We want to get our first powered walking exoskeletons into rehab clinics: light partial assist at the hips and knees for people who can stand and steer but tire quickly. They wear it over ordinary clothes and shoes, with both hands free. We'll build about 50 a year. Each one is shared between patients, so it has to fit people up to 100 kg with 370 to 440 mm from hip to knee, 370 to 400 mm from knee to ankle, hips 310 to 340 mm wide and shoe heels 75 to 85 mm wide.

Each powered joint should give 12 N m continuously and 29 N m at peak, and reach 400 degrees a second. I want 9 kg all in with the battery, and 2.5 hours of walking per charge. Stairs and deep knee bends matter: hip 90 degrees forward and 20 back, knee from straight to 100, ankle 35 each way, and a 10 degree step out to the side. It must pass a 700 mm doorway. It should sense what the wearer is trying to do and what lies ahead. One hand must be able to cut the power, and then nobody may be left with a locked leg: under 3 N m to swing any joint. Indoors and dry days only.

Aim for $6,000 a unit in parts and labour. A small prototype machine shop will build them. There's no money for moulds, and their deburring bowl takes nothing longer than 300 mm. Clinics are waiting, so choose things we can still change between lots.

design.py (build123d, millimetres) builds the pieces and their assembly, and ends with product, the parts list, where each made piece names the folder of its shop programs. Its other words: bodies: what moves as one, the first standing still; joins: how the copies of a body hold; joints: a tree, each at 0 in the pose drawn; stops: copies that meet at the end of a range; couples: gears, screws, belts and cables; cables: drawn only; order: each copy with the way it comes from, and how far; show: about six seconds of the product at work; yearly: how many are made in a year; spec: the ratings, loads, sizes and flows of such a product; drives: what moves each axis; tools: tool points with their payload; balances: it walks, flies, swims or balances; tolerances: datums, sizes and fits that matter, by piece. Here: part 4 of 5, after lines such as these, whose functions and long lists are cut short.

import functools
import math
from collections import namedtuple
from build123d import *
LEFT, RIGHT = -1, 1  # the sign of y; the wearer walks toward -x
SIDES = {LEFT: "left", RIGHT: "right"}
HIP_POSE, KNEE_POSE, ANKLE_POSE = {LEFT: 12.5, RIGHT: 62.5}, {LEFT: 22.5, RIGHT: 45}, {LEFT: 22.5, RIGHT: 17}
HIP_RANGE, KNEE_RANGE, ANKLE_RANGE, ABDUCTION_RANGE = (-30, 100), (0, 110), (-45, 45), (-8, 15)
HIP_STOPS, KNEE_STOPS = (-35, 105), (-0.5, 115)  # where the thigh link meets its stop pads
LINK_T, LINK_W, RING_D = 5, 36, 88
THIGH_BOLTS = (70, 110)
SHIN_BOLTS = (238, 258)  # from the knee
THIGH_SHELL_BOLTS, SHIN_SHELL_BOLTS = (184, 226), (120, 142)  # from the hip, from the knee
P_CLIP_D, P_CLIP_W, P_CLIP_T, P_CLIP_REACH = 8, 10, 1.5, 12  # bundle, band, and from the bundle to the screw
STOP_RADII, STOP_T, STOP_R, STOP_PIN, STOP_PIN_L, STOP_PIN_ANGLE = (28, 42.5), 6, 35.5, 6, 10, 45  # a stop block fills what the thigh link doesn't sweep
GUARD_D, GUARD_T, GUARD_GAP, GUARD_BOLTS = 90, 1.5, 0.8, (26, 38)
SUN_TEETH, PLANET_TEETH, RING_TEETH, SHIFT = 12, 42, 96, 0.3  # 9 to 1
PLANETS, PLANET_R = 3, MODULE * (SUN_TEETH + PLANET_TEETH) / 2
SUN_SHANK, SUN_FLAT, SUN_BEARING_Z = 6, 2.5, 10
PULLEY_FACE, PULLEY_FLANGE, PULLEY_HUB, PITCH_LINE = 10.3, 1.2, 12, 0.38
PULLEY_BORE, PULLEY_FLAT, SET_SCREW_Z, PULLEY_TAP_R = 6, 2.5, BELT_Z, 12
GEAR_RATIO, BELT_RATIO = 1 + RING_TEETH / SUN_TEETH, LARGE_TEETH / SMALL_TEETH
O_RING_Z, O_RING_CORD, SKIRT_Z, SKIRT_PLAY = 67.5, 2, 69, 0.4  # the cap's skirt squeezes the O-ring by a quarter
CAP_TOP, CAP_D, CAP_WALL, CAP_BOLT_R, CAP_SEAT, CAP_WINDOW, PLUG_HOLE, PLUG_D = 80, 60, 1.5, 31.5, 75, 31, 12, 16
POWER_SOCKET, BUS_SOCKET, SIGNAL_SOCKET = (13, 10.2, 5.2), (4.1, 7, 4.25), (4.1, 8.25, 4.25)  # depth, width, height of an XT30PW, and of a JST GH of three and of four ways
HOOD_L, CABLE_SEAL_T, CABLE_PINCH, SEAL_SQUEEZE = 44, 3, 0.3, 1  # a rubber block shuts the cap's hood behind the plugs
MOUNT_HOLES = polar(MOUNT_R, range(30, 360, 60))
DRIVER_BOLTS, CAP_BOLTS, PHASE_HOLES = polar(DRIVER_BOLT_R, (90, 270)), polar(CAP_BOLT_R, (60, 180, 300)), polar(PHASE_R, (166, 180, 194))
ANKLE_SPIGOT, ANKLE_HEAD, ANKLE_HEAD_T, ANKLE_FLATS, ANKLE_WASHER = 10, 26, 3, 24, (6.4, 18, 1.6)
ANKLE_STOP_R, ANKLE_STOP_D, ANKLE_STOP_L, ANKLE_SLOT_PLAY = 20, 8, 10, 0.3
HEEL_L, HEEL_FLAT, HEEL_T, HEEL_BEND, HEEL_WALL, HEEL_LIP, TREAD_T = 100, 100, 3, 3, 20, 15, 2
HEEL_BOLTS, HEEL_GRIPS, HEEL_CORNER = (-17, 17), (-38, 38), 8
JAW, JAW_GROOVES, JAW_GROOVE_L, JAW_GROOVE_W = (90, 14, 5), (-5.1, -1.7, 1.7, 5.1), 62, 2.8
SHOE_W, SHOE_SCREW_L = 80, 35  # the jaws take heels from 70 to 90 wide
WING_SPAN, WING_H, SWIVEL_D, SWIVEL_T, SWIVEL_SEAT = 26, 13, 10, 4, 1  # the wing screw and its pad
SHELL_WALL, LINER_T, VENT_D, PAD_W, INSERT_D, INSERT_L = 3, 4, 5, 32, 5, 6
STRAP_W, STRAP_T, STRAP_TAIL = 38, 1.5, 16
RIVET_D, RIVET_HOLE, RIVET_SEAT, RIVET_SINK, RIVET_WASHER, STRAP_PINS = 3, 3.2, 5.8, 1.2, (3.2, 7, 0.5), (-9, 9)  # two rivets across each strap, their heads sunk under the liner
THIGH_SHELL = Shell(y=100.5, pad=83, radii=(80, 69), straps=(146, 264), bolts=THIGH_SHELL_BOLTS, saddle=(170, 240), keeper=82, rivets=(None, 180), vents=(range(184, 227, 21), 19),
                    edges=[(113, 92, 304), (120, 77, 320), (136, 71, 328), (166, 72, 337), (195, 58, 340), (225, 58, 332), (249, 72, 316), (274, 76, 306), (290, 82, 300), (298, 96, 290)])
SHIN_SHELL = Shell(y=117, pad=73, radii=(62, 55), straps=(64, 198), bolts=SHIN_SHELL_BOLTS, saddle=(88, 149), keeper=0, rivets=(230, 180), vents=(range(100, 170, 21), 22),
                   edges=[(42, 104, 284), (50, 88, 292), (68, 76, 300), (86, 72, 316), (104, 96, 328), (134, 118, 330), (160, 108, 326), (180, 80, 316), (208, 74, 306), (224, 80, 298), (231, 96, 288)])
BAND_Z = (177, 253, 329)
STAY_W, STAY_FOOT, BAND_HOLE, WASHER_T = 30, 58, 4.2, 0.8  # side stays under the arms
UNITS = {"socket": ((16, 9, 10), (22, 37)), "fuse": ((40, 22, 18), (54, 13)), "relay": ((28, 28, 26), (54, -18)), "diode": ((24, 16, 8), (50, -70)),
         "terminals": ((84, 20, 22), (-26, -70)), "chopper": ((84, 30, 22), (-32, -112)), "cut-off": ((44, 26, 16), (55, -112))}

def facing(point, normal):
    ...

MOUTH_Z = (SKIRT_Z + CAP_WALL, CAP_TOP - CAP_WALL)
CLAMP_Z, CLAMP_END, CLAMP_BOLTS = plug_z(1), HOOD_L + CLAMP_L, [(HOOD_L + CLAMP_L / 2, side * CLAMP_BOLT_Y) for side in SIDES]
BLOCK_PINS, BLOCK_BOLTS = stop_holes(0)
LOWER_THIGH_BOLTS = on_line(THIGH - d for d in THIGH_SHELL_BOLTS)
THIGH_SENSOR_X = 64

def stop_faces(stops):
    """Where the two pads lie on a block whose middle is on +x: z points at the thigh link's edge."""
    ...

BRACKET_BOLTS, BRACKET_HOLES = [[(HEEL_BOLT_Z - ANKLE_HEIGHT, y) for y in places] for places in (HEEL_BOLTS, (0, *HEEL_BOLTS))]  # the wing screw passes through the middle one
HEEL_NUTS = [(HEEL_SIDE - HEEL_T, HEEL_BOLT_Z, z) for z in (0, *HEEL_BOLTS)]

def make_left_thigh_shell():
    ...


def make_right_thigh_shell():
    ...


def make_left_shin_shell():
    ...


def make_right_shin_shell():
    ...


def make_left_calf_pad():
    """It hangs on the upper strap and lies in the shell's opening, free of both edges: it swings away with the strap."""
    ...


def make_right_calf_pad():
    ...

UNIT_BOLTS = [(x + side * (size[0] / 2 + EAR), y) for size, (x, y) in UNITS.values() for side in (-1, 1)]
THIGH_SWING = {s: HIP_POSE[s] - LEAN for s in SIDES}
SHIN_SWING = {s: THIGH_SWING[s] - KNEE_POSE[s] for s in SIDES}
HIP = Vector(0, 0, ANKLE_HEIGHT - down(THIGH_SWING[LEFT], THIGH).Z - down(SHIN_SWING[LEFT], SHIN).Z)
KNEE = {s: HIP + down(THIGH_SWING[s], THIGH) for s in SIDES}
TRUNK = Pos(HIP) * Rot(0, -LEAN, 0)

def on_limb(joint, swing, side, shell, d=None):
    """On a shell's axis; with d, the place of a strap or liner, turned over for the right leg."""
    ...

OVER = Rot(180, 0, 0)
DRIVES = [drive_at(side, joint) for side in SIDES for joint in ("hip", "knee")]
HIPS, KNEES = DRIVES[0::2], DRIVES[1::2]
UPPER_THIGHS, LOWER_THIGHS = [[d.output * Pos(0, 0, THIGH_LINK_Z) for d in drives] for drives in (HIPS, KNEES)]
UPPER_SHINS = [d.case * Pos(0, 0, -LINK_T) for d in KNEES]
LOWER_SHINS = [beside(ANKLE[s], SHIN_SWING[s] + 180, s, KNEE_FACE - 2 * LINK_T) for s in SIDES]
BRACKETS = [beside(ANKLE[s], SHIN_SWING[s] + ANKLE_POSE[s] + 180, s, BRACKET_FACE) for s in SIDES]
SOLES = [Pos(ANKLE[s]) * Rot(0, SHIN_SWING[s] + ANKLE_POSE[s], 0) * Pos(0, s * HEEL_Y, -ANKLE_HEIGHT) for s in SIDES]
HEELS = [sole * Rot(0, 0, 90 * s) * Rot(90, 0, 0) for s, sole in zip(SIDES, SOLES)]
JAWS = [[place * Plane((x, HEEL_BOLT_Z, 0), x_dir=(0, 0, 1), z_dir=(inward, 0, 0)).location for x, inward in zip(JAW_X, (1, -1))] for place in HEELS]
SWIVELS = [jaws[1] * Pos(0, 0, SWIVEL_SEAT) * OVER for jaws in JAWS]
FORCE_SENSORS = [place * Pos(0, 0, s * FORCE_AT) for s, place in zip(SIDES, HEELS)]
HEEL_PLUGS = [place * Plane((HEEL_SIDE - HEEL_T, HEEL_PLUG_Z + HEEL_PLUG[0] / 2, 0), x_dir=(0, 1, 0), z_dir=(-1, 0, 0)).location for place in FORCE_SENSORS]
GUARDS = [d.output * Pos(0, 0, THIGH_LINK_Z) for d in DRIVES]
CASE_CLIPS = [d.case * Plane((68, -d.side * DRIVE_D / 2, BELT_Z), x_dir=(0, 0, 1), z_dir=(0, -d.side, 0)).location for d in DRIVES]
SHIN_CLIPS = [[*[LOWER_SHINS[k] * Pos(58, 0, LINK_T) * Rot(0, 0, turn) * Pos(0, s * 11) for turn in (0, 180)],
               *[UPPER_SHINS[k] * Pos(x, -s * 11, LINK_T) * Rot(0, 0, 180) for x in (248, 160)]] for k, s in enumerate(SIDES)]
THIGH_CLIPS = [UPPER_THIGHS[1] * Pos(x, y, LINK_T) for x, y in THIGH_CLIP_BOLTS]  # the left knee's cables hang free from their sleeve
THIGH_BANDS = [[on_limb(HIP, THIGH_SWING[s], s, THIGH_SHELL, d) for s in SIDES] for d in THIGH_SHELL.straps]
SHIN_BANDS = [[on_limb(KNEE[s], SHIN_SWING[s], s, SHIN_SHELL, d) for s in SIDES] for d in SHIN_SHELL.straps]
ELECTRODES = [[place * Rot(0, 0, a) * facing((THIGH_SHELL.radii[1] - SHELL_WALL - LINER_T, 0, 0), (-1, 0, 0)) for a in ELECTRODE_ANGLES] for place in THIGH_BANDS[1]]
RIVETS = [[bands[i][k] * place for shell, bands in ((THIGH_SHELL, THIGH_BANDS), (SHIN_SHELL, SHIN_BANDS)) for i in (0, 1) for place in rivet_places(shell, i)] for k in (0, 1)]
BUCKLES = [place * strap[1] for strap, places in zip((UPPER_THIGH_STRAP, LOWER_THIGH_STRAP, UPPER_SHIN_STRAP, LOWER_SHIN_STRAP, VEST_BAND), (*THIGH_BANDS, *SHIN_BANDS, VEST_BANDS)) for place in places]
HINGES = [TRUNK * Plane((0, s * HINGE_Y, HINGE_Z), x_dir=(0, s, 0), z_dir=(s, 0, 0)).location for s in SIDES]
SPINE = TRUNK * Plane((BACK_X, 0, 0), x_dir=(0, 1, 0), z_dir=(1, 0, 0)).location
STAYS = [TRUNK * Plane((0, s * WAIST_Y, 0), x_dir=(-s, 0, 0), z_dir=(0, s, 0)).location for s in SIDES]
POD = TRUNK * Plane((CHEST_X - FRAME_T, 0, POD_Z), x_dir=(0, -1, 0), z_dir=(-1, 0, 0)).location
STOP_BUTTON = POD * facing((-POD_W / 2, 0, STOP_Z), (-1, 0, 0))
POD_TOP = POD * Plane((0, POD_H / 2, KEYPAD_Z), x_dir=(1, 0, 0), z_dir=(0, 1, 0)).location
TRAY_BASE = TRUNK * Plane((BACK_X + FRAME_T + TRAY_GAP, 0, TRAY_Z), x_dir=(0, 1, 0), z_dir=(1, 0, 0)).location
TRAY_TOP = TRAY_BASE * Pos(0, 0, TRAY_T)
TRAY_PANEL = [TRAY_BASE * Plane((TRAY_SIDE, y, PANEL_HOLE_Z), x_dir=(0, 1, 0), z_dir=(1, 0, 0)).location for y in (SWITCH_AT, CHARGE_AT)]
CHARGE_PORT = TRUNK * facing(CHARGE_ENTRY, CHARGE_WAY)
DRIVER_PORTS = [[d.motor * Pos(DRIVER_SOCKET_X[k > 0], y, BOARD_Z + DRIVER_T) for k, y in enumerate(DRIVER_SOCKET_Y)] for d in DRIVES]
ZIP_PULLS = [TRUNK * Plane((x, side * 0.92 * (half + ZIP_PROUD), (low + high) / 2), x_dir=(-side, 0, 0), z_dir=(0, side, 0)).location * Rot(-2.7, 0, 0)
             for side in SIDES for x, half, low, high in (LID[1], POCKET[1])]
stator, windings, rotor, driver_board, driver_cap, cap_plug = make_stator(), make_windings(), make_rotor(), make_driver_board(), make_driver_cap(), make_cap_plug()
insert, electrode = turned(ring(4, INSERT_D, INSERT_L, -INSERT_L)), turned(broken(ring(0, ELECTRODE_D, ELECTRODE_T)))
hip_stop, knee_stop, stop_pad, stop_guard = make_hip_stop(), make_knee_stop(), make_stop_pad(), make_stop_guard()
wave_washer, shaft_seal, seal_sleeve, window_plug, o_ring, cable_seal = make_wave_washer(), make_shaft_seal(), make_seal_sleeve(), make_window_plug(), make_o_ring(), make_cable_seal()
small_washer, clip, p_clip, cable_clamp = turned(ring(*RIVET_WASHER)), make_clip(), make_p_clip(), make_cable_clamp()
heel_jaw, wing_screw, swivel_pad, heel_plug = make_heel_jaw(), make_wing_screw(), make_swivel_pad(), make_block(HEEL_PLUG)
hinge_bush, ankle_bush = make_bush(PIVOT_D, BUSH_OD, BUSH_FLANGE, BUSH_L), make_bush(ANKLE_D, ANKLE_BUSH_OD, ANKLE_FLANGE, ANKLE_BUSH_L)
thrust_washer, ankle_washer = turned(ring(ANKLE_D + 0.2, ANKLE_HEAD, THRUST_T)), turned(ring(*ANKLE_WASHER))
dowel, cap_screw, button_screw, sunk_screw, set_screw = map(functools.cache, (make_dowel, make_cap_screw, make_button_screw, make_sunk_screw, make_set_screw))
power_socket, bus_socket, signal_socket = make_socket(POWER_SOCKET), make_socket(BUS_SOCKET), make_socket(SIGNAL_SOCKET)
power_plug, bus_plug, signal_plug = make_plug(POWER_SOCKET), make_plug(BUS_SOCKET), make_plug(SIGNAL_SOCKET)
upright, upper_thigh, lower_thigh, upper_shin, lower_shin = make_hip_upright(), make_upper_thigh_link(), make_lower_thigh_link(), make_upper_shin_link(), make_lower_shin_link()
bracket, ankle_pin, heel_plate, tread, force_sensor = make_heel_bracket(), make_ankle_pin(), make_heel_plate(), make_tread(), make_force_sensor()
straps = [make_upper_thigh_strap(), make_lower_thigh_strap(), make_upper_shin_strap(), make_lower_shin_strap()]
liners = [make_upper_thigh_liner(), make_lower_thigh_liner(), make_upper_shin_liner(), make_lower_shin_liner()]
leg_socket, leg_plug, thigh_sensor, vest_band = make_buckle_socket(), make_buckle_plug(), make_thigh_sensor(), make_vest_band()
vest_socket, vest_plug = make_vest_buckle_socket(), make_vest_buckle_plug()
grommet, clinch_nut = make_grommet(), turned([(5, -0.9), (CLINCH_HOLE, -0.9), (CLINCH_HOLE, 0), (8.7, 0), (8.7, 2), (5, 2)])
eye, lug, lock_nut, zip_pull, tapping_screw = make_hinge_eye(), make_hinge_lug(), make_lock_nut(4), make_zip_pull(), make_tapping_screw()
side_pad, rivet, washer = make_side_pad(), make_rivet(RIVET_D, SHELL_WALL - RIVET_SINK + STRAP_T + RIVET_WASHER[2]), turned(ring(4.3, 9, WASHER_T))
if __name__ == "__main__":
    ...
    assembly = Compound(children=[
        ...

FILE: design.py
        *[ports[2] * signal_socket for ports in DRIVER_PORTS],  # Signal socket
        *[ports[0] * Pos(0, 0, POWER_SOCKET[2] / 2) * power_plug for ports in DRIVER_PORTS],  # Power plug
        *[ports[1] * Pos(0, 0, BUS_SOCKET[2] / 2) * bus_plug for ports in DRIVER_PORTS],  # Bus plug
        *[ports[2] * Pos(0, 0, SIGNAL_SOCKET[2] / 2) * signal_plug for ports in DRIVER_PORTS],  # Signal plug
        *[d.motor * driver_cap for d in DRIVES],  # Driver cap
        *[d.motor * Pos(0, 0, (O_RING_Z + SKIRT_Z) / 2) * o_ring for d in DRIVES],  # Cap O-ring
        *[d.motor * Plane((HOOD_L - CABLE_SEAL_T, 0, 0), x_dir=(0, 1, 0), z_dir=(1, 0, 0)).location * cable_seal for d in DRIVES],  # Cable seal
        *[d.motor * cable_clamp for d in DRIVES],  # Cable clamp
        *[d.motor * Pos(x, y, MOUTH_Z[1]) * tapping_screw for d in DRIVES for x, y in CLAMP_BOLTS],  # Clamp screw
        *[place * clip for place in CASE_CLIPS],  # Encoder lead clip
        *[d.motor * Pos(x, y, CAP_SEAT) * cap_screw(2.5, 6) for d in DRIVES for x, y in CAP_BOLTS],  # Cap screw
        *[d.motor * Pos(0, 0, CAP_TOP) * cap_plug for d in DRIVES],  # Cap plug
        *[d.case * Pos(x, y, -LINK_T) * OVER * sunk_screw(4, 12) for d in DRIVES for x, y in MOUNT_HOLES],  # Mount screw
        *[d.stop * Pos(x, y, -LINK_T) * dowel(STOP_PIN, STOP_PIN_L) for d in DRIVES for x, y in BLOCK_PINS],  # Stop pin
        *[d.stop * hip_stop for d in HIPS],  # Hip stop
        *[d.stop * knee_stop for d in KNEES],  # Knee stop
        *[d.stop * face * stop_pad for d in DRIVES for face in stop_faces(HIP_STOPS if d in HIPS else KNEE_STOPS)],  # Stop pad
        *[d.stop * Pos(x, y, STOP_T) * sunk_screw(3, 10) for d in DRIVES for x, y in BLOCK_BOLTS],  # Stop screw
        *[place * stop_guard for place in GUARDS],  # Stop guard
        *[place * Pos(x, 0, -GUARD_T) * OVER * button_screw(3, 6) for place in GUARDS for x in GUARD_BOLTS],  # Guard screw
        *[place * upper_thigh for place in UPPER_THIGHS],  # Upper thigh link
        *[place * lower_thigh for place in LOWER_THIGHS],  # Lower thigh link
        *[place * Pos(x, 0, LINK_T) * button_screw(5, 10) for place in UPPER_THIGHS for x in THIGH_BOLTS],  # Thigh screw
        *[place * p_clip for place in THIGH_CLIPS],  # Thigh cable clip
        *[place * Pos(0, 0, 2 * P_CLIP_T) * washer for place in THIGH_CLIPS],  # Clip washer
        *[place * Pos(0, 0, 2 * P_CLIP_T + WASHER_T) * button_screw(4, 8) for place in THIGH_CLIPS],  # Clip screw
        *[place * Pos(THIGH_SENSOR_X, 0, LINK_T) * thigh_sensor for place in LOWER_THIGHS],  # Thigh sensor
        on_limb(HIP, THIGH_SWING[LEFT], LEFT, THIGH_SHELL) * make_left_thigh_shell(),  # Left thigh shell-1
        on_limb(HIP, THIGH_SWING[RIGHT], RIGHT, THIGH_SHELL) * make_right_thigh_shell(),  # Right thigh shell-1
        *[place * Pos(x, y) * insert for place in LOWER_THIGHS for x, y in LOWER_THIGH_BOLTS],  # Thigh shell insert
        *[place * Pos(x, y, LINK_T) * sunk_screw(4, 10) for place in LOWER_THIGHS for x, y in LOWER_THIGH_BOLTS],  # Thigh shell screw
        *[place * liners[0] for place in THIGH_BANDS[0]],  # Upper thigh liner
        *[place * liners[1] for place in THIGH_BANDS[1]],  # Lower thigh liner
        *[place * electrode for places in ELECTRODES for place in places],  # Electrode
        *[place * straps[0] for place in THIGH_BANDS[0]],  # Upper thigh strap
        *[place * straps[1] for place in THIGH_BANDS[1]],  # Lower thigh strap
        *[place * upper_shin for place in UPPER_SHINS],  # Upper shin link
        *[place * lower_shin for place in LOWER_SHINS],  # Lower shin link
        *[place * Pos(x, 0, LINK_T) * button_screw(5, 10) for place in UPPER_SHINS for x in SHIN_BOLTS],  # Shin screw
        on_limb(KNEE[LEFT], SHIN_SWING[LEFT], LEFT, SHIN_SHELL) * make_left_shin_shell(),  # Left shin shell-1
        on_limb(KNEE[RIGHT], SHIN_SWING[RIGHT], RIGHT, SHIN_SHELL) * make_right_shin_shell(),  # Right shin shell-1
        *[place * Pos(x, 0) * insert for place in UPPER_SHINS for x in SHIN_SHELL_BOLTS],  # Shin shell insert
        *[place * Pos(x, 0, LINK_T) * sunk_screw(4, 10) for place in UPPER_SHINS for x in SHIN_SHELL_BOLTS],  # Shin shell screw
        *[place * liners[2] for place in SHIN_BANDS[0]],  # Upper shin liner
        *[place * liners[3] for place in SHIN_BANDS[1]],  # Lower shin liner
        on_limb(KNEE[LEFT], SHIN_SWING[LEFT], LEFT, SHIN_SHELL) * make_left_calf_pad(),  # Left calf pad-1
        on_limb(KNEE[RIGHT], SHIN_SWING[RIGHT], RIGHT, SHIN_SHELL) * make_right_calf_pad(),  # Right calf pad-1
        *[place * clip for places in SHIN_CLIPS for place in places],  # Heel lead clip
        *[place * straps[2] for place in SHIN_BANDS[0]],  # Upper shin strap
        *[place * straps[3] for place in SHIN_BANDS[1]],  # Lower shin strap
        *[place * Pos(0, 0, SHELL_WALL - RIVET_SINK) * rivet for places in RIVETS for place in places],  # Strap rivet
        *[place * OVER * Pos(0, 0, STRAP_T) * small_washer for places in RIVETS for place in places],  # Strap washer
        *[place * leg_socket for place in BUCKLES[:-len(BAND_Z)]],  # Buckle socket
        *[place * leg_plug for place in BUCKLES[:-len(BAND_Z)]],  # Buckle plug
        *[place * vest_socket for place in BUCKLES[-len(BAND_Z):]],  # Vest buckle socket
        *[place * vest_plug for place in BUCKLES[-len(BAND_Z):]],  # Vest buckle plug
        *[place * Pos(0, 0, LINK_T) * ankle_pin for place in LOWER_SHINS],  # Ankle pin
        *[place * OVER * ankle_washer for place in LOWER_SHINS],  # Ankle washer
        *[place * OVER * Pos(0, 0, ANKLE_WASHER[2]) * button_screw(6, 16) for place in LOWER_SHINS],  # Ankle screw
        *[place * Pos(ANKLE_STOP_R, 0) * dowel(ANKLE_STOP_D, ANKLE_STOP_L) for place in LOWER_SHINS],  # Ankle stop pin
        *[place * bracket for place in BRACKETS],  # Heel bracket
        *[place * OVER * ankle_bush for place in BRACKETS],  # Ankle bush
        *[place * Pos(0, 0, LINK_T) * thrust_washer for place in BRACKETS],  # Thrust washer
        *[place * Pos(x, y, LINK_T) * button_screw(5, 10) for place in BRACKETS for x, y in BRACKET_BOLTS],  # Heel screw
        *[place * heel_plate for place in HEELS],  # Heel plate
        *[place * heel_jaw for jaws in JAWS for place in jaws],  # Heel jaw
        *[jaws[0] * Pos(x, 0, -HEEL_T) * OVER * button_screw(5, 8) for jaws in JAWS for x in HEEL_GRIPS],  # Jaw screw
        *[place * swivel_pad for place in SWIVELS],  # Shoe screw pad
        *[place * Pos(0, 0, SWIVEL_T + SHOE_SCREW_L) * wing_screw for place in SWIVELS],  # Shoe wing screw
        *[jaws[1] * Pos(x, 0, JAW[2] - SHOE_SCREW_L) * OVER * button_screw(5, SHOE_SCREW_L) for jaws in JAWS for x in HEEL_GRIPS],  # Jaw guide screw
        *[place * facing(p, (-1, 0, 0)) * clinch_nut for place in HEELS for p in HEEL_NUTS],  # Heel nut
        *[place * tread for place in SOLES],  # Tread
        *[place * force_sensor for place in FORCE_SENSORS],  # Force sensor
        *[place * heel_plug for place in HEEL_PLUGS],  # Heel plug
    ])


# ================================================================ the product
def made(name, material, finish, **more):
    return {name: {"folder": name.lower().replace(" ", "_"), "material": material, "finish": finish, **more}}


def bought(name, what, finish=None, grams=None, **more):
    return {name: {"bought": what, **({"finish": finish} if finish else {}), **({"grams": grams} if grams else {}), **more}}


def thread(male, d, pitch, start, end):
    return {"male": male, "d": d, "pitch": pitch, "from": start, "to": end}


ALU, STRONG_ALU, SHEET_ALU, GEAR_STEEL = "aluminium 6061-T6", "aluminium 7075-T6", "aluminium 5052-H32", "case-hardening steel 16MnCr5"
BRIGHT, DARK, BLACK, CLOTH = "aluminium", "#3a3c42 anodised aluminium", "#17171a anodised aluminium", "#1b1b1d fabric"
MOTOR = "frameless torque motor 60 x 10, bore 33, 0.5 N m, 1.4 N m peak, 0.075 N m/A, 0.35 ohm"
OUTPUT_BEARING = "sealed angular contact ball bearing 71805, 25 x 37 x 7, 25 degrees, matched for a light preload"
ENCODER, BUCKLE, STOP = "absolute magnetic ring encoder 54 x 44, 14 bit, PWM output, 3.3 V", "side-release buckle 38 mm, acetal, black", "emergency stop button 16 mm, 24 mm head, twist release, 2 NC"
PACK_FRONT = "zip-on front compartment of a daypack, with pocket and zip pulls, nylon"
VEST_BUCKLE, WING_SCREW = "centre-release buckle 38 mm, acetal, black", "wing screw M5 x 35 with a locking patch and a snap-on swivel pad 10, zinc steel"
PIECES = [
    made("Waist frame", ALU, BLACK), made("Back bar", STRONG_ALU, BLACK), made("Hoop insert", ALU, BRIGHT), made("Spine", SHEET_ALU, BLACK), made("Side stay", STRONG_ALU, BLACK),
    made("Front panel", "ABS", "#1b1b1d plastic"), made("Sensor pod", "PA12", "black plastic"),
    made("Vest band", "fabric", CLOTH), *[made(name, "foam", "black foam") for name in ("Hip pad", "Back pad", "Side pad", "Front pad", "Left calf pad", "Right calf pad")],
    made("Tray", SHEET_ALU, BRIGHT), made("Tray lid", "PA12", "black plastic"), made("Battery holder", "PA12", "black plastic"), made("Main board", "FR4", "green"),
    made("Hinge eye", ALU, BLACK), made("Hinge lug", ALU, BLACK), made("Hip upright", STRONG_ALU, BLACK),
    made("Bearing housing", ALU, DARK), made("Output hub", STRONG_ALU, BRIGHT), made("Hub spacer", "stainless steel 303", "stainless steel"), made("Carrier plate", STRONG_ALU, BRIGHT),
    made("Planet", GEAR_STEEL, "steel"), made("Sun shaft", GEAR_STEEL, "steel"), made("Ring gear", "alloy steel 42CrMo4", "nickel"),
    made("Belt case", ALU, DARK), made("Belt cover", ALU, DARK), made("Motor housing", ALU, DARK), made("End shield", ALU, BRIGHT), made("Motor spacer", "stainless steel 303", "stainless steel"),
    made("Motor shaft", "stainless steel 303", "stainless steel"), made("Rotor cup", STRONG_ALU, BRIGHT), made("Driver board", "FR4", "green"), made("Driver cap", "PA12", "black plastic"),
    made("Cap plug", ALU, BRIGHT), made("Upper thigh link", STRONG_ALU, BRIGHT), made("Lower thigh link", STRONG_ALU, BLACK), made("Upper shin link", STRONG_ALU, BRIGHT), made("Lower shin link", STRONG_ALU, BLACK),
    *[made(f"{hand} {limb} shell", "PA12", "white plastic") for hand in ("Left", "Right") for limb in ("thigh", "shin")],
    *[made(f"{end} {limb} liner", "foam", "black foam") for end in ("Upper", "Lower") for limb in ("thigh", "shin")],
    *[made(f"{end} {limb} strap", "fabric", CLOTH) for end in ("Upper", "Lower") for limb in ("thigh", "shin")],
    made("Heel bracket", STRONG_ALU, BRIGHT), made("Heel plate", SHEET_ALU, BRIGHT), made("Ankle pin", "stainless steel 303", "stainless steel"), made("Tread", "rubber", "black rubber"),
    made("Heel jaw", STRONG_ALU, BRIGHT), made("Seal sleeve", "stainless steel 303", "stainless steel"), made("Cable seal", "rubber EPDM", "black rubber"), made("Cable clamp", "PA12", "black plastic"),
    made("Hip stop", STRONG_ALU, BRIGHT), made("Knee stop", STRONG_ALU, BRIGHT), made("Stop pad", "rubber", "black rubber"), made("Stop guard", "PA12", "black plastic"),
    bought("Backpack", "daypack 25 l with shoulder straps, nylon", CLOTH, 430, material="fabric"),
    bought("Pack front", PACK_FRONT, CLOTH, 70, material="fabric"),
    bought("Pack pocket", PACK_FRONT, CLOTH, 60, material="fabric"),
    bought("Zip pull", PACK_FRONT, "#55565a plastic", 2, material="TPU"),
    bought("Cable sleeve", "spiral cable wrap 24 mm, polyethylene", "#b9bfd6 plastic", 35, material="LDPE", flexible=True),
    bought("Sleeve tie", "hook-and-loop cable tie 20 mm", CLOTH, 2, material="fabric"),
    *[bought(f"{name} cable cuff", "hook-and-loop cable tie 20 mm, sewn in", CLOTH, 1, material="fabric") for name in ("Leg", "Pod")],
    bought("Charge port cap", "tethered push-in dust cap for a 16 mm hole, TPU", "black plastic", 1.3, material="TPU"),
    bought("Battery", "lithium-ion pack 6S2P 22.2 V 6 Ah, high-drain cells, 40 A, 60 A peak, with protection board and thermistor", "#2456a6 plastic", 640),
    bought("Battery socket", "XT60 panel socket 60 A", "yellow plastic", 6), bought("Battery plug", "XT60 plug 60 A", "yellow plastic", 4), bought("Charge diode", "ideal diode module 60 V 5 A", "black plastic", 6),
    bought("Fuse holder", "three-way blade fuse holder with 40 A, 3 A and 2 A fuses", "black plastic", 24), bought("Drive relay", "power relay 24 V coil, 60 A contact", "black plastic", 36),
    bought("Soft-start switch", "solid-state DC switch 40 V 60 A, blocks both ways, 20 ms soft start, 3.3 V enable, sense outputs of both its sides", "black plastic", 32),
    bought("Brake chopper", "shunt regulator 25.2 V, 1.5 ohm, 400 W peak, 25 W steady, with 2200 uF 50 V, a 33 V TVS and a thermal cut-out", BRIGHT, 95),
    bought("Terminal block", "two-pole distribution block 60 A, 2 x 6 ways, four of them with 15 A mini blade fuses", "grey plastic", 55),
    bought("Main switch", "SWITCH rocker"), bought("Charge socket", "JACK 5.5x2.1"), bought("Charge socket nut", "ISO4035 M8x1"),
    bought("Laser sensor", "laser time-of-flight range sensor 5 V, 8 m", "black plastic", 5), bought("Ultrasonic sensor", "ultrasonic range sensor 5 V, 6 m", "black plastic", 5),
    bought("Stop button", STOP, "red plastic", 16, threads=[thread(True, 16, 1, (0, 0, -9.5), (0, 0, -0.5))]),
    bought("Stop button nut", "fixing ring M16 x 1", "grey plastic", 1.5, threads=[thread(False, 16, 1, (0, 0, 0), (0, 0, 4))]),
    bought("Keypad", "self-adhesive membrane keypad, three keys and a four-LED gauge, 3.3 V", "dark grey plastic", 2.5, material="PET"),
    bought("Buzzer", "active piezo buzzer 12 x 7.5, 3 to 15 V, 5 mA, 80 dB, with leads", "black plastic", 1),
    bought("Thigh sensor", "inertial and muscle-signal sensor module 5 V", "white plastic", 6), bought("Electrode", "capacitive muscle electrode 16 mm, reads through cloth", "silver", 1),
    bought("Force sensor", "force-sensing resistor 44 x 44", "#2a2a2a plastic", 1.5, material="PET", flexible=True),
    bought("Heel plug", "latching two-pin connector pair, 2.54 pitch, crimped on the sensor's tail and on its lead", "black plastic", 0.3),
    *[bought(f"{name} lead clip", "self-adhesive cable clip for a 1.6 mm lead, nylon", "black plastic", 0.3, material="pa66") for name in ("Encoder", "Heel")],
    bought("Buckle socket", BUCKLE, "black plastic", 6.4, material="pom"), bought("Buckle plug", BUCKLE, "black plastic", 5.6, material="pom"),
    bought("Vest buckle socket", VEST_BUCKLE, "black plastic", 6.7, material="pom"), bought("Vest buckle plug", VEST_BUCKLE, "black plastic", 6.3, material="pom"),
    bought("Thigh cable clip", "nylon P-clip 8 mm, 10 wide, M4, black", "black plastic", 0.95, material="pa6", flexible=True),
    bought("Stator", MOTOR, "steel", 68, material="laminated silicon steel"), bought("Windings", MOTOR, "copper", 70, material="copper, potted"),
    bought("Rotor", MOTOR, "nickel", 54, material="steel ring with neodymium magnets"),
    bought("Encoder ring", ENCODER, "black steel", 6), bought("Encoder reader", ENCODER, "green", 1),
    bought("Encoder magnet", "diametrically magnetised disc magnet 6 x 2.5, N35H, for an on-axis angle sensor", "nickel", 0.53, material="neodymium magnet"),
    *[bought(f"{name} bearing {half} ring", f"BEARING {number}") for name, number in (("Sun", 685), ("Motor", 688)) for half in ("outer", "inner")],
    *[bought(f"Output bearing {half} ring", OUTPUT_BEARING, "bright steel", grams, material="bearing steel") for half, grams in (("outer", 14), ("inner", 8))],
    bought("Wave washer", "wave spring washer for bearing 685, 10.8 x 8.6 x 0.15, 1.2 high when free, 12 N", "bright steel", 0.04, material="spring steel", flexible=True),
    bought("Shaft seal", "rotary shaft seal G 10 x 14 x 3, nbr", "black rubber", 0.5, material="rubber"),
    bought("Window plug", "blanking grommet for a 30 mm hole in 1.5 mm sheet, epdm", "black rubber", 1.7, material="rubber"),
    bought("Needle bearing", "drawn cup needle bearing HK0607, 6 x 10 x 7", "bright steel", 1.9, material="bearing steel"),
    bought("Snap ring", "bore snap ring SB 37 x 1.5", "black steel", 3, material="spring steel", flexible=True),
    bought("Large pulley", "timing pulley 3GT, 48 teeth, 9 mm belt, D-bore 6", BRIGHT, 40, material="aluminium 7075", threads=[thread(False, 3, 0.5, (SUN_FLAT, 0, SET_SCREW_Z), (PULLEY_TAP_R, 0, SET_SCREW_Z))]),
    bought("Small pulley", "timing pulley 3GT, 16 teeth, 9 mm belt, D-bore 6", BRIGHT, 6, material="aluminium 6061", threads=[thread(False, 3, 0.5, (PULLEY_FLAT, 0, SET_SCREW_Z), (PULLEY_HUB / 2, 0, SET_SCREW_Z))]),
    bought("Belt", "timing belt 3GT, round-tooth 3 mm, 9 wide, endless, 255 long, 85 teeth", "black rubber", 5, material="rubber", flexible=True),
    bought("Power socket", "XT30PW socket 15 A", "yellow plastic", 1.2), bought("Power plug", "XT30 plug 15 A", "black plastic", 1.2),
    bought("Bus socket", "JST GH socket SM03B-GHS-TB, 3 ways, latching", "white plastic", 0.3), bought("Bus plug", "JST GH plug GHR-03V-S, 3 ways, latching", "black plastic", 0.2),
    bought("Signal socket", "JST GH socket SM04B-GHS-TB, 4 ways, latching", "white plastic", 0.3), bought("Signal plug", "JST GH plug GHR-04V-S, 4 ways, latching", "black plastic", 0.2),
    bought("Grommet", "rubber sleeve grommet for a 3 mm hole, 1.6 mm lead", "black rubber", 0.1, material="rubber"),
    bought("Tube plug", "tube end plug for tube 50 x 10 x 1-2", "black plastic", 2.8, material="polyethylene"),
    bought("Shoe wing screw", WING_SCREW, "zinc steel", 13, material="steel", threads=[thread(True, 5, 0.8, (0, 0, 0), (0, 0, -SHOE_SCREW_L))]),
    bought("Shoe screw pad", WING_SCREW, "zinc steel", 2.3, material="steel"),
    bought("Strap rivet", "RIVET 3x3.8", "blackened steel"), bought("Strap washer", "ISO7089 M3", "blackened steel"),
    bought("Ankle washer", "large or penny washer ISO7093 M6, 18 x 1.6, zinc steel", "zinc steel", 2.8, material="steel"),
    *[bought(name, f"{what}, plastic", "dark grey plastic", grams, material="filled pa6 with solid lubricant") for name, what, grams in (
        ("Hinge bush", "flanged plain bush 8 x 10 x 5.5, flange 15", 0.37), ("Ankle bush", "flanged plain bush 14 x 16 x 6, flange 22", 0.7), ("Thrust washer", "thrust washer 14 x 26 x 1.5", 0.8))],
    bought("Carrier post", "aluminium round spacer M3 x 8, plain, outside 6", BRIGHT, 0.44, material="aluminium"),
    bought("Tray spacer", "aluminium round spacer M4 x 8, plain, outside 8", BRIGHT, 0.77, material="aluminium"),
    bought("Planet pin", "hardened and ground pin 6 h6 x 14, steel, 60 HRC", "ground steel", 3.1, material="hardened steel"),
    bought("Stop pin", "hardened dowel pin 6 m6 x 10, steel, ISO 8734", "ground steel", 2.2, material="hardened steel"),
    bought("Ankle stop pin", "hardened dowel pin 8 m6 x 10, steel, ISO 8734", "ground steel", 3.9, material="hardened steel"),
    *[bought(name, size) for name, size in {
        "Hinge pin": "ISO2338 8x55", "Hub dowel": "ISO2338 4x12", "Case dowel": "ISO2338 3x16", "Cover dowel": "ISO2338 3x8",
        "Band screw": "ISO7380 M4x6", "Band washer": "ISO7089 M4", "Pod screw": "TAPPING 2.9x9.5", "Tray stud": "STUD M4x20", "Tray nut": "ISO10511 M4",
        "Holder stud": "STUD M3x12", "Unit stud": "STUD M3x10", "Holder nut": "ISO10511 M3", "Unit nut": "ISO10511 M3", "Board stand-off": "STANDOFF M3x7", "Main board screw": "ISO7380 M3x6",
        "Width screw": "ISO7380 M4x8", "Spine screw": "ISO10642 M4x10", "Lid stand-off": "STANDOFF M3x7", "Lid screw": "ISO7380 M3x6", "Clamp screw": "TAPPING 2.9x9.5", "Clip screw": "ISO7380 M4x8", "Clip washer": "ISO7089 M4",
        "Lug screw": "ISO7380 M4x20", "Upright screw": "ISO7380 M4x12", "Hub screw": "ISO10642 M4x12", "Carrier screw": "ISO10642 M3x14", "Case screw": "ISO4762 M3x35",
        "Pulley screw": "ISO4026 M3x3", "Sun screw": "ISO4026 M3x6", "Motor screw": "ISO4762 M3x25", "Driver screw": "ISO4762 M2.5x4", "Cap screw": "ISO4762 M2.5x6", "Mount screw": "ISO10642 M4x12",
        "Thigh screw": "ISO7380 M5x10", "Shin screw": "ISO7380 M5x10", "Thigh shell insert": "INSERT M4x6", "Shin shell insert": "INSERT M4x6", "Thigh shell screw": "ISO10642 M4x10",
        "Shin shell screw": "ISO10642 M4x10", "Ankle screw": "ISO7380 M6x16", "Heel screw": "ISO7380 M5x10", "Heel nut": "CLINCH M5", "Jaw guide screw": "ISO7380 M5x35", "Jaw screw": "ISO7380 M5x8",
        "Stop screw": "ISO10642 M3x10", "Guard screw": "ISO7380 M3x6", "Motor washer": "ISO7089 M3", "Cap O-ring": "ORING 68x2"}.items()],
]

# How many copies one drive, or one leg, has of a piece, where that is more than one.
EACH = {"Output bearing outer ring": 2, "Output bearing inner ring": 2, "Hub spacer": 2, "Hub dowel": 3, "Hub screw": 3, "Planet pin": 3, "Planet": 3, "Needle bearing": 3, "Carrier post": 3,
        "Carrier screw": 3, "Case dowel": 2, "Cover dowel": 2, "Sun bearing outer ring": 2, "Sun bearing inner ring": 2, "Case screw": 5, "Motor bearing outer ring": 2, "Motor bearing inner ring": 2, "Motor screw": 4,
        "Driver screw": 2, "Cap screw": 3, "Mount screw": 6, "Stop pin": 2, "Stop pad": 2, "Guard screw": 2, "Hinge lug": 2, "Hinge bush": 2, "Lug screw": 4, "Upright screw": 4,
        "Thigh screw": 2, "Thigh shell insert": 2, "Thigh shell screw": 2, "Electrode": 2, "Shin screw": 2, "Shin shell insert": 2, "Shin shell screw": 2, "Heel screw": 2, "Heel nut": 3, "Band screw": 6, "Band washer": 6,
        "Heel jaw": 2, "Jaw screw": 2, "Jaw guide screw": 2, "Motor washer": 4, "Heel lead clip": 4, "Clamp screw": 2, "Width screw": 2, "Strap rivet": 6, "Strap washer": 6}
LEGS = list(enumerate(SIDES))
LEG_STRAPS = [f"{end} {limb} strap" for limb in ("thigh", "shin") for end in ("Upper", "Lower")]
BUCKLED = [f"{strap}-{k + 1}" for strap in LEG_STRAPS for k, _ in LEGS] + [f"Vest band-{i + 1}" for i in range(len(BAND_Z))]


def of(k, *names):
    """The copies of these pieces in drive k, or in leg k."""
    return [f"{name}-{k * EACH.get(name, 1) + i + 1}" for name in names for i in range(EACH.get(name, 1))]


def one(k, name, i=0):
    return of(k, name)[i]


def numbered(name, count):
    return [f"{name}-{i + 1}" for i in range(count)]


def shell_of(side, limb):
    return f"{SIDES[side].title()} {limb} shell-1"


def calf_pad_of(side):
    return f"{SIDES[side].title()} calf pad-1"


def stop_of(k):
    return one(k // 2, "Knee stop" if k % 2 else "Hip stop")


def buckle_on(strap):
    name, count = ("Vest buckle", strap[-1]) if strap.startswith("Vest") else ("Buckle", BUCKLED.index(strap) + 1)
    return [f"{name} {half}-{count}" for half in ("socket", "plug")]


def rivets_of(k, limb, *names):
    """The first two of a leg's rivets are in its thigh shell."""
    return [copy for name in names for copy in of(k, name)[slice(2) if limb == "thigh" else slice(2, None)]]


def xyz(vector):
    return [round(v, 4) for v in vector]

def at(place, *point):
    return xyz((place * Pos(*point)).position)


def way(place, *direction):
    return xyz((place * Pos(*direction)).position - place.position)


# ---------------------------------------------------------------- bodies and joints
DRIVER_SOCKETS, DRIVER_PLUGS = [[f"{name} {half}" for name in ("Power", "Bus", "Signal")] for half in ("socket", "plug")]
CASE_PARTS = ("Bearing housing", "Snap ring", "Output bearing outer ring", "Encoder reader", "Grommet", "Ring gear", "Case dowel", "Cover dowel", "Belt case", "Belt", "Belt cover", "Case screw", "Motor housing", "Stator",
              "Windings", "End shield", "Motor bearing outer ring", "Motor washer", "Motor screw", "Driver board", "Driver screw", *DRIVER_SOCKETS, *DRIVER_PLUGS,
              "Driver cap", "Cap screw", "Cap plug", "Cap O-ring", "Cable seal", "Cable clamp", "Clamp screw", "Encoder lead clip", "Wave washer", "Shaft seal", "Window plug", "Mount screw", "Stop pin", "Stop pad", "Stop screw")
OUTPUT_PARTS = ("Output bearing inner ring", "Hub spacer", "Output hub", "Hub dowel", "Hub screw", "Encoder ring", "Planet pin", "Carrier post", "Carrier plate", "Carrier screw", "Stop guard", "Guard screw")
BODIES, JOINTS, STOPS, COUPLES, MOTORS = {"trunk": ["Back bar-1"]}, [], [], [], []
THIGH_CLIP_PARTS = [numbered(name, len(THIGH_CLIPS)) for name in ("Thigh cable clip", "Clip washer", "Clip screw")]


def hinge(name, on, moves, point, axis, limits=None, pose=0, **more):
    return {"name": name, "type": "hinge", "on": on, "moves": moves, "at": xyz(point), "axis": axis, **({"range": [limit - pose for limit in limits]} if limits else {}), **more}


# The wearer's own leg moves and holds the abduction and the ankle, which swing freely without him
for k, s in LEGS:
    hand = SIDES[s]
    strapped = {limb: [copy for strap in LEG_STRAPS if limb in strap for copy in (one(k, strap), *buckle_on(one(k, strap)))] + [shell_of(s, limb), *rivets_of(k, limb, "Strap rivet", "Strap washer")]
                for limb in ("thigh", "shin")}
    strapped["thigh"] += [copy for copies in THIGH_CLIP_PARTS for copy in copies if s == RIGHT]
    BODIES[f"{hand} upright"] = of(k, "Hinge eye", "Hinge bush", "Hip upright", "Upright screw")
    BODIES[f"{hand} thigh"] = of(k, "Upper thigh link", "Lower thigh link", "Thigh screw", "Thigh sensor", "Thigh shell insert", "Thigh shell screw", "Upper thigh liner", "Lower thigh liner", "Electrode") + strapped["thigh"]
    BODIES[f"{hand} shin"] = of(k, "Upper shin link", "Lower shin link", "Shin screw", "Shin shell insert", "Shin shell screw", "Upper shin liner", "Lower shin liner", "Heel lead clip",
                                "Ankle pin", "Ankle washer", "Ankle screw", "Ankle stop pin") + strapped["shin"] + [calf_pad_of(s)]
    BODIES[f"{hand} foot"] = of(k, "Heel bracket", "Ankle bush", "Thrust washer", "Heel screw", "Heel plate", "Heel nut", "Heel jaw", "Jaw screw", "Jaw guide screw", "Shoe wing screw", "Shoe screw pad",
                                "Tread", "Force sensor", "Heel plug")
    JOINTS += [hinge(f"{hand} abduction", "trunk", f"{hand} upright", HINGES[k].position, way(HINGES[k], 0, 0, 1), ABDUCTION_RANGE, holds_by="hand", lifted=True),
               hinge(f"{hand} hip", f"{hand} upright", f"{hand} thigh", HIPS[k].case.position, [0, 1, 0], HIP_RANGE, HIP_POSE[s]),
               hinge(f"{hand} knee", f"{hand} thigh", f"{hand} shin", KNEES[k].case.position, [0, -1, 0], KNEE_RANGE, KNEE_POSE[s]),
               hinge(f"{hand} ankle", f"{hand} shin", f"{hand} foot", BRACKETS[k].position, [0, 1, 0], ANKLE_RANGE, ANKLE_POSE[s], holds_by="load", lifted=True)]
    STOPS += [{"joint": f"{hand} abduction", "at": limit, "between": of(k, "Hinge eye", "Side stay")} for limit in ABDUCTION_RANGE]
    STOPS += [{"joint": f"{hand} ankle", "at": limit - ANKLE_POSE[s], "between": of(k, "Heel bracket", "Ankle stop pin")} for limit in ANKLE_RANGE]

for k, d in enumerate(DRIVES):
    sun, rotor_body = f"{d.name} sun", f"{d.name} rotor"
    BODIES[d.fixed] += of(k, *CASE_PARTS) + [one(k, "Sun bearing outer ring", 1), stop_of(k)]
    BODIES[d.driven] += of(k, *OUTPUT_PARTS) + [one(k, "Sun bearing outer ring", 0)]
    BODIES[sun] = of(k, "Sun shaft", "Seal sleeve", "Sun bearing inner ring", "Large pulley", "Sun screw")
    BODIES[rotor_body] = of(k, "Motor shaft", "Motor bearing inner ring", "Motor spacer", "Rotor cup", "Rotor", "Encoder magnet", "Small pulley", "Pulley screw")
    JOINTS += [hinge(sun, d.fixed, sun, d.sun.position, [0, 1, 0]), hinge(rotor_body, d.fixed, rotor_body, d.rotor.position, [0, 1, 0])]
    COUPLES += [{"follows": sun, "drive": d.name, "ratio": GEAR_RATIO, "between": [one(k, "Sun shaft"), one(k, "Planet")], "planet": True},
                {"follows": rotor_body, "drive": sun, "ratio": BELT_RATIO, "between": of(k, "Small pulley", "Large pulley"), "belt": one(k, "Belt")}]
    for i, place in enumerate(d.planets):
        wheel = f"{d.name} planet {i + 1}"
        BODIES[wheel] = [one(k, "Planet", i), one(k, "Needle bearing", i)]
        JOINTS.append(hinge(wheel, d.driven, wheel, place.position, [0, 1, 0]))
        COUPLES.append({"follows": wheel, "drive": d.name, "ratio": -RING_TEETH / PLANET_TEETH, "between": [one(k, "Planet", i), one(k, "Ring gear")], "planet": True})
    # 0.5 and 1.4 N m at the motor, through 27 to 1 at 89 %; the driver limits the peak to 1.21, at which the sun carries 3.4 N m, or 320 N on each of its three meshes
    MOTORS.append({"joint": d.name, "by": of(k, "Stator", "Rotor"), "rated": 12, "peak": 29, "speed": 400, "brake": False})

BODIES["charge cap"] = ["Charge port cap-1"]
JOINTS.append({"name": "charge cap", "type": "slide", "on": "trunk", "moves": "charge cap", "at": xyz(CHARGE_PORT.position), "axis": way(CHARGE_PORT, 0, 0, 1), "range": [0, 15], "loose": True})


# ---------------------------------------------------------------- joins
def joined(how, base, *copies):
    return [[copy, base, how] for copy in copies]


# Every screw in metal is set with medium threadlocker, the guide screws in their jaw with a strong one; the wing screws have only their locking patch. The planetary stage gets 3 g of lithium grease, NLGI 2.
CLINCHED = numbered("Unit stud", len(UNIT_BOLTS)) + numbered("Holder stud", 2) + numbered("Board stand-off", 4) + numbered("Lid stand-off", 4)
JOINS = [*joined("glue", "Spine-1", "Back pad-1"), *joined("press", "Spine-1", *numbered("Tray stud", 4)),
         *joined("glue", "Front panel-1", "Front pad-1"), *joined("glue", "Sensor pod-1", "Laser sensor-1", "Ultrasonic sensor-1", "Keypad-1", "Buzzer-1"),
         *joined("sew", "Front panel-1", *BUCKLED[-len(BAND_Z):]),  # on the wearer's right of the buckles only, so that the panel swings open
         *joined("snap", "Tray-1", "Main switch-1"), *joined("press", "Tray-1", *CLINCHED), *joined("sew", "Backpack-1", "Leg cable cuff-1", "Pod cable cuff-1"),
         *joined("press", "Battery socket-1", "Battery plug-1"),  # held by its contacts
         *joined("sew", "Backpack-1", "Pack front-1"),  # by its zip, which opens on the main switch and the tray's lid
         *joined("tie", "Backpack-1", "Cable sleeve-1"),  # it hangs in the floor's hole by its upper tie, and swings with the cables
         *joined("tie", "Cable sleeve-1", *numbered("Sleeve tie", 2))]
# The plug's end is only threaded through its ladder bars, which set the girth, and what is left over lies back on a patch of hook-and-loop
JOINS += [link for strap in BUCKLED for link in joined("sew", strap, *buckle_on(strap))]
for k, s in LEGS:
    JOINS += joined("glue", one(k, "Waist frame"), one(k, "Hip pad")) + joined("press", one(k, "Waist frame"), one(k, "Tube plug")) + joined("glue", one(k, "Side stay"), one(k, "Side pad"))
    JOINS += joined("press", one(k, "Hinge eye"), *of(k, "Hinge bush")) + joined("press", one(k, "Hinge pin"), *of(k, "Hinge lug"))  # bushes are sold oversize and drawn as fitted
    JOINS += joined("press", one(k, "Heel bracket"), one(k, "Ankle bush")) + joined("press", one(k, "Lower shin link"), one(k, "Ankle stop pin"))
    JOINS += joined("press", one(k, "Heel plate"), *of(k, "Heel nut")) + joined("glue", one(k, "Heel jaw", 1), one(k, "Shoe screw pad"))
    JOINS += [[clip_copy, one(k, f"{end} shin link"), "glue"] for clip_copy, end in zip(of(k, "Heel lead clip"), ("Lower", "Lower", "Upper", "Upper"))]
    JOINS += joined("glue", one(k, "Heel plate"), *of(k, "Tread", "Force sensor", "Heel plug")) + joined("glue", one(k, "Lower thigh link"), one(k, "Thigh sensor"))
    JOINS += joined("glue", one(k, "Lower thigh liner"), *of(k, "Electrode")) + joined("sew", one(k, "Upper shin strap"), calf_pad_of(s))
    for limb in ("thigh", "shin"):
        JOINS += joined("press", shell_of(s, limb), *of(k, f"{limb.title()} shell insert"))  # knurled, and melted in
        JOINS += joined("glue", shell_of(s, limb), *of(k, f"Upper {limb} liner", f"Lower {limb} liner")) + joined("tie", shell_of(s, limb), *of(k, f"Upper {limb} strap", f"Lower {limb} strap"))
        JOINS += joined("stake", shell_of(s, limb), *rivets_of(k, limb, "Strap rivet"))
for k, d in enumerate(DRIVES):
    fixed_link = one(k // 2, "Hip upright" if d in HIPS else "Upper shin link")
    JOINS += joined("press", one(k, "Bearing housing"), *of(k, "Output bearing outer ring", "Case dowel", "Grommet")) + joined("glue", one(k, "Bearing housing"), one(k, "Encoder reader"))
    JOINS += joined("press", one(k, "Output hub"), *of(k, "Planet pin", "Hub dowel", "Output bearing inner ring"), one(k, "Sun bearing outer ring", 0))
    JOINS += joined("glue", one(k, "Output hub"), one(k, "Encoder ring"))
    JOINS += joined("press", one(k, "Belt cover"), *of(k, "Cover dowel")) + [[needles, wheel, "press"] for needles, wheel in zip(of(k, "Needle bearing"), of(k, "Planet"))]
    JOINS += joined("press", one(k, "Sun shaft"), one(k, "Sun bearing inner ring", 1), one(k, "Seal sleeve"))
    JOINS += joined("press", one(k, "Belt case"), *of(k, "Shaft seal", "Window plug")) + joined("glue", one(k, "Belt case"), one(k, "Encoder lead clip"))
    JOINS += joined("glue", one(k, "Motor housing"), one(k, "Stator")) + joined("press", one(k, "Motor housing"), one(k, "End shield"))
    JOINS += joined("glue", one(k, "End shield"), *of(k, "Motor bearing outer ring")) + joined("press", one(k, "Motor shaft"), *of(k, "Rotor cup", "Motor bearing inner ring"))
    JOINS += joined("glue", one(k, "Rotor cup"), one(k, "Rotor")) + joined("glue", one(k, "Motor shaft"), one(k, "Encoder magnet"))
    JOINS += joined("solder", one(k, "Driver board"), *of(k, *DRIVER_SOCKETS)) + joined("glue", one(k, "Driver cap"), one(k, "Cap plug")) + joined("press", one(k, "Driver cap"), one(k, "Cable seal"))
    JOINS += [[plug, port, "press"] for plug, port in zip(of(k, *DRIVER_PLUGS), of(k, *DRIVER_SOCKETS))]  # held by their contacts and latches
    JOINS += joined("press", fixed_link, *of(k, "Stop pin")) + joined("glue", stop_of(k), *of(k, "Stop pad"))


# ---------------------------------------------------------------- order of assembly
def put(copies, place=None, direction=(0, 0, 1), travel=60):
    return {"put": [copies] if isinstance(copies, str) else copies, **({"from": way(place, *direction), "travel": travel} if place else {})}


def laid(copies, how="threaded"):
    # Soft goods are bent into place: pads and liners are laid in, and the pack is pulled over the tray's spacers
    return {**put(copies), "in_place": how}


def group(name, steps, *coming):
    return [{"group": name, "steps": steps}, put(f"@{name}", *coming)]


OUT, IN = (0, 0, 1), (0, 0, -1)


def bearing(k, name, i):
    return [one(k, f"{name} bearing {half} ring", i) for half in ("outer", "inner")]


def motor_steps(k, d):
    rotor_steps = [put(of(k, "Motor shaft")), put(of(k, "Rotor cup"), d.case, OUT, 20), put(bearing(k, "Motor", 1), d.case, IN, 40), put(of(k, "Motor spacer"), d.case, IN, 35),
                   put(bearing(k, "Motor", 0), d.case, IN, 30), put(of(k, "Rotor"), d.case, IN, 45), put(of(k, "Encoder magnet"), d.case, OUT, 10)]
    shield = [put(of(k, "End shield")), *group(f"{d.name} rotor", rotor_steps, d.case, OUT, 45), put(of(k, "Small pulley"), d.case, IN, 30), put(of(k, "Pulley screw"), d.rotor, (1, 0, 0), 35)]
    return [put(of(k, "Motor housing")), put(of(k, "Stator", "Windings"), d.case, IN, 35), *group(f"{d.name} shield", shield, d.case, IN, 35)]


def drive_steps(k, d):
    hub_steps = [put(of(k, "Output hub")), put(of(k, "Encoder ring"), d.case, IN, 25), put(bearing(k, "Sun", 0), d.case, OUT, 15), put(of(k, "Planet pin"), d.case, OUT, 20), put(of(k, "Hub dowel"), d.case, IN, 15)]
    wheels = [step for i in range(PLANETS) for step in group(f"{d.name} planet {i + 1}", [put(one(k, "Planet", i)), put(one(k, "Needle bearing", i), d.case, OUT, 15)], d.case, OUT, 20)]
    sun_steps = [put(of(k, "Sun shaft")), put(of(k, "Seal sleeve"), d.case, OUT, 30), put(of(k, "Large pulley"), d.case, OUT, 25), put(of(k, "Sun screw"), d.sun, (1, 0, 0), 35),
                 put(bearing(k, "Sun", 1), d.case, OUT, 10)]
    case = [put(of(k, "Belt case")), put(of(k, "Shaft seal"), d.case, OUT, 20), put(of(k, "Encoder lead clip"), CASE_CLIPS[k], OUT, 10)]
    cover = [put(of(k, "Belt cover")), put(of(k, "Cover dowel"), d.case, OUT, 15)]
    # The motor goes in at the inner end of its slots, while a finger in the window holds the belt open; it is then drawn out with a spring balance at 160 N, and screwed tight.
    driver = [put(of(k, "Driver board")), put(of(k, *DRIVER_SOCKETS), d.case, OUT, 10)]
    return [put(of(k, "Bearing housing")), laid(of(k, "Snap ring"), "opened"), put(bearing(k, "Output", 0), d.case, IN, 15), put(one(k, "Hub spacer", 1), d.case, OUT, 20),
            put(bearing(k, "Output", 1), d.case, OUT, 20), put(of(k, "Grommet"), d.case, (1, 0, 0), 15), put(of(k, "Encoder reader"), d.case, OUT, 15),
            *group(f"{d.name} hub", hub_steps, d.case, OUT, 35),
            put(of(k, "Case dowel"), d.case, OUT, 20), *wheels, put(of(k, "Ring gear"), d.case, OUT, 20), put(of(k, "Carrier post"), d.case, OUT, 15), put(of(k, "Carrier plate"), d.case, OUT, 15),
            put(of(k, "Carrier screw"), d.case, OUT, 20), *group(f"{d.name} case", case, d.case, OUT, 20),
            *group(f"{d.name} sun shaft", sun_steps, d.case, OUT, 40), put(of(k, "Belt"), d.case, OUT, 25), put(of(k, "Wave washer"), d.case, OUT, 10),
            *group(f"{d.name} cover", cover, d.case, OUT, 15), put(of(k, "Case screw"), d.case, OUT, 45), *group(f"{d.name} motor", motor_steps(k, d), d.case, OUT, 25),
            put(of(k, "Motor washer"), d.case, IN, 10), put(of(k, "Motor screw"), d.case, IN, 30), put(of(k, "Window plug"), d.case, IN, 10), *group(f"{d.name} driver", driver, d.case, OUT, 15),
            put(of(k, "Driver screw"), d.case, OUT, 15), put(of(k, *DRIVER_PLUGS), d.motor, (1, 0, 0), 25), put(of(k, "Cap O-ring"), d.case, OUT, 15),
            put(of(k, "Driver cap"), d.case, OUT, 15), put(of(k, "Cap screw"), d.case, OUT, 15), *[put(of(k, name), d.case, OUT, 15) for name in ("Cable seal", "Cable clamp", "Clamp screw", "Cap plug")]]


def mounted_steps(k, link):
    """A drive on its fixed link."""
    d = DRIVES[k]
    pinned = [put(link), put(of(k, "Stop pin"), d.case, IN, 15)]
    padded = [put(stop_of(k)), *[put(pad, d.stop * face, OUT, 10) for pad, face in zip(of(k, "Stop pad"), stop_faces(HIP_STOPS if d in HIPS else KNEE_STOPS))]]
    return [*drive_steps(k, d), *group(f"{d.name} fixed link", pinned, d.case, IN, 25), put(of(k, "Mount screw"), d.case, IN, 20), put(one(k, "Hub spacer", 0), d.case, IN, 15),
            *group(f"{d.name} stop", padded, d.case, IN, 15), put(of(k, "Stop screw"), d.case, IN, 15)]


def output_steps(k, link):
    """The thigh link on a drive's hub."""
    return [put(copies, DRIVES[k].case, IN, 20) for copies in (link, of(k, "Hub screw"), of(k, "Stop guard"), of(k, "Guard screw"))]


def strap_steps(straps):
    return [step for strap in straps for step in (put(buckle_on(strap), BUCKLES[BUCKLED.index(strap)], OUT, 15), laid(strap))]


def shell_steps(k, s, limb, place):
    shell = [put(shell_of(s, limb)), put(of(k, f"{limb.title()} shell insert"), place, OUT, 15)]
    return [*group(f"{SIDES[s]} {limb} shell", shell, place, IN, 40), put(of(k, f"{limb.title()} shell screw"), place, OUT, 20)]


def lining_steps(k):
    # The rivets go in straight, and get their outer heads afterwards
    rivets = [step for washer, rivet, place in zip(of(k, "Strap washer"), of(k, "Strap rivet"), RIVETS[k]) for step in (put(washer, place, IN, 5), put(rivet, place, OUT, 15))]
    liners = [laid(one(k, strap.replace("strap", "liner")), "wound") for strap in LEG_STRAPS]
    return [*rivets, *liners, *[put(copy, spot, OUT, 15) for copy, spot in zip(of(k, "Electrode"), ELECTRODES[k])]]


def leg_steps(k, s):
    hand, hip, knee, place = SIDES[s], 2 * k, 2 * k + 1, KNEES[k].case
    jaw = [put(one(k, "Heel jaw", 1)), put(of(k, "Shoe screw pad"), place, OUT, 10)]
    heel = [put(of(k, "Heel plate")), put(of(k, "Heel nut"), place, IN, 15), put(of(k, "Tread"), SOLES[k], IN, 10), *[put(copy, SOLES[k], OUT, 30) for copy in of(k, "Force sensor", "Heel plug")],
            put(one(k, "Heel jaw", 0), SOLES[k], OUT, 25), put(of(k, "Jaw screw"), place, IN, 15), *group(f"{hand} jaw", jaw, SOLES[k], OUT, 25), put(of(k, "Jaw guide screw"), place, OUT, 40)]
    foot = [put(of(k, "Heel bracket")), put(of(k, "Ankle bush"), place, IN, 10), *group(f"{hand} heel", heel, place, IN, 25), put(of(k, "Heel screw"), place, OUT, 15), put(of(k, "Shoe wing screw"), place, OUT, 40)]
    ankle = [put(of(k, "Lower shin link")), put(of(k, "Ankle stop pin"), place, OUT, 15), *group(f"{hand} foot", foot, place, OUT, 15), put(of(k, "Thrust washer"), place, OUT, 10),
             put(of(k, "Ankle pin"), place, OUT, 20), put(of(k, "Ankle washer"), place, IN, 10), put(of(k, "Ankle screw"), place, IN, 20)]
    hip_steps = [*mounted_steps(hip, of(k, "Hip upright")), *output_steps(hip, of(k, "Upper thigh link"))]
    return [*mounted_steps(knee, of(k, "Upper shin link")), *output_steps(knee, of(k, "Lower thigh link")), put(of(k, "Thigh sensor"), place, OUT, 15),
            *group(f"{hand} ankle", ankle, place, IN, 20), put(of(k, "Shin screw"), place, OUT, 15), *shell_steps(k, s, "shin", place), *shell_steps(k, s, "thigh", place),
            *group(f"{hand} hip drive", hip_steps, place, OUT, 20), put(of(k, "Thigh screw"), place, OUT, 15), put(of(k, "Heel lead clip"), place, OUT, 10),
            *[put(copies, place, OUT, 15) for copies in THIGH_CLIP_PARTS if s == RIGHT], *strap_steps(of(k, *LEG_STRAPS)), *lining_steps(k), laid(calf_pad_of(s), "wound")]


def hang_leg(k, s):
    place = HINGES[k]
    eye_steps = [put(of(k, "Hinge eye")), put(one(k, "Hinge bush", 0), place, OUT, 10), put(one(k, "Hinge bush", 1), place, IN, 10), put(of(k, "Hinge pin"), place, OUT, 60),
                 put(one(k, "Hinge lug", 0), place, IN, 15), put(one(k, "Hinge lug", 1), place, OUT, 15)]
    return [put(of(k, "Side stay"), place, (1, 0, 0), 20), *group(f"{SIDES[s]} hinge", eye_steps, place, (1, 0, 0), 30), put(of(k, "Lug screw"), place, (-1, 0, 0), 30),
            *group(f"{SIDES[s]} leg", leg_steps(k, s), place, (1, 0, 0), 30), put(of(k, "Upright screw"), place, (1, 0, 0), 20)]


def hoop_steps(k, s):
    half = [put(of(k, "Waist frame")), put(of(k, "Hoop insert"), TRUNK, (-1, 0, 0), 90), put(of(k, "Tube plug"), TRUNK, (-1, 0, 0), 20)]
    return [*group(f"{SIDES[s]} half hoop", half, STAYS[k], OUT, 75), put(of(k, "Width screw"), SPINE, IN, 15)]


def band_steps(k):
    return [put(of(k, "Band washer"), STAYS[k], OUT, 5), put(of(k, "Band screw"), STAYS[k], OUT, 15), put(of(k, "Side pad"), STAYS[k], IN, 20)]


TRAY_STEPS = [put("Tray-1"), put(CLINCHED, TRAY_BASE, IN, 15), put("Main switch-1", TRAY_PANEL[0], OUT, 25), put("Charge socket-1", TRAY_PANEL[1], OUT, 20), put("Charge socket nut-1", TRAY_PANEL[1], IN, 20),
              put(["Battery socket-1", "Fuse holder-1", "Drive relay-1", "Soft-start switch-1", "Charge diode-1", "Brake chopper-1", "Terminal block-1"], TRAY_BASE), put(numbered("Unit nut", len(UNIT_BOLTS)), TRAY_BASE),
              put("Battery-1", TRAY_BASE), put("Battery holder-1", TRAY_BASE), put(numbered("Holder nut", 2), TRAY_BASE), put("Main board-1", TRAY_BASE), put(numbered("Main board screw", 4), TRAY_BASE),
              put("Battery plug-1", TRAY_BASE)]
POD_STEPS = [put("Sensor pod-1"), put("Stop button-1", STOP_BUTTON, OUT, 35), {"put": ["Stop button nut-1"], "path": [way(POD, 26.5, 0, 0), way(POD, 0, 0, -30)]},
              put(["Laser sensor-1", "Ultrasonic sensor-1"], POD, IN, 30), put("Buzzer-1", POD, IN, 20), put("Keypad-1", POD_TOP, OUT, 15)]
PANEL_STEPS = [put("Front panel-1", POD, IN, 60), *group("pod", POD_STEPS, POD, OUT, 20), put(numbered("Pod screw", 2), POD, IN, 20), put("Front pad-1", POD, IN, 60)]
SPINE_STEPS = [put("Spine-1"), put(numbered("Tray stud", 4), SPINE, IN, 30)]
ORDER = [put("Back bar-1"), *[step for k, s in LEGS for step in hoop_steps(k, s)], *group("spine", SPINE_STEPS, SPINE, OUT, 20), put(numbered("Spine screw", 4), SPINE, OUT, 15),
         *[step for k, s in LEGS for step in hang_leg(k, s)], put("Back pad-1", TRAY_BASE, IN, 20), *[laid(copy, "wound") for copy in numbered("Hip pad", 2)],
         *strap_steps(BUCKLED[-len(BAND_Z):]), *[step for k, _ in LEGS for step in band_steps(k)], *PANEL_STEPS, put(numbered("Tray spacer", 4), TRAY_BASE, OUT, 25), laid("Backpack-1"),
         *group("tray", TRAY_STEPS, TRAY_BASE, OUT, 160), *[put(copies, TRAY_BASE, OUT, 160) for copies in (numbered("Tray nut", 4), "Tray lid-1", numbered("Lid screw", 4))], laid("Cable sleeve-1", "wound"),
         *[laid(copy, "wound") for copy in (*numbered("Sleeve tie", 2), "Leg cable cuff-1", "Pod cable cuff-1")], put("Charge port cap-1", CHARGE_PORT, OUT, 15),
         put(["Pack front-1", "Pack pocket-1", *numbered("Zip pull", len(ZIP_PULLS))], TRAY_BASE, OUT, 40)]


def stance(seconds, left, right, abduction=(0, 0)):
    """Hip, knee and ankle of each leg, as the controller counts them."""
    move = {f"{SIDES[s]} {joint}": angle - pose[s] for s, angles in zip(SIDES, (left, right)) for joint, angle, pose in zip(("hip", "knee", "ankle"), angles, (HIP_POSE, KNEE_POSE, ANKLE_POSE))}
    return {"move": {**move, **{f"{SIDES[s]} abduction": angle for s, angle in zip(SIDES, abduction)}}, "seconds": seconds}


TOE_OFF, SWING, HEEL_STRIKE, MID_STANCE, STAIR = (-8, 20, 8), (45, 72, 12), (52, 18, -4), (31, 37, 18), (88, 92, 14)
ON_LEFT, ON_RIGHT = (-5, 3), (3, -5)
SHOW = [stance(0.7, TOE_OFF, HEEL_STRIKE), stance(0.8, SWING, MID_STANCE, ON_RIGHT), stance(0.8, HEEL_STRIKE, TOE_OFF), stance(1, MID_STANCE, STAIR, ON_LEFT),
        stance(0.9, MID_STANCE, MID_STANCE, (12, -5)), stance(0.9, MID_STANCE, MID_STANCE, (-5, 12)), stance(0.9, *[[pose[s] for pose in (HIP_POSE, KNEE_POSE, ANKLE_POSE)] for s in SIDES])]


# ---------------------------------------------------------------- cables
def via(body, place, point, direction=None):
    return body, Vector(at(place, *point)), direction and Vector(way(place, *direction))


def cable(d, *points, finish="black rubber"):
    """Where a point gives no direction, the cable runs evenly from the point before to the one after."""
    through = []
    for before, (body, here, direction), after in zip(points[:1] + points, points, points[1:] + points[-1:]):
        legs = [leg.normalized() for leg in (here - before[1], after[1] - here) if leg.length]
        through.append([body, xyz(here), xyz((direction or sum(legs, Vector())).normalized())])
    return {"d": d, "finish": finish, "through": through}


def in_trunk(*points):
    return [via("trunk", TRUNK, p) for p in points]


def on_tray(point, direction=None):
    return via("trunk", TRAY_TOP, point, direction)


def terminal(unit, x, y, leaving):
    """On top of one of the tray's units."""
    size, centre = UNITS[unit]
    return on_tray((centre[0] + x, centre[1] + y, size[2]), OUT if leaving else IN)
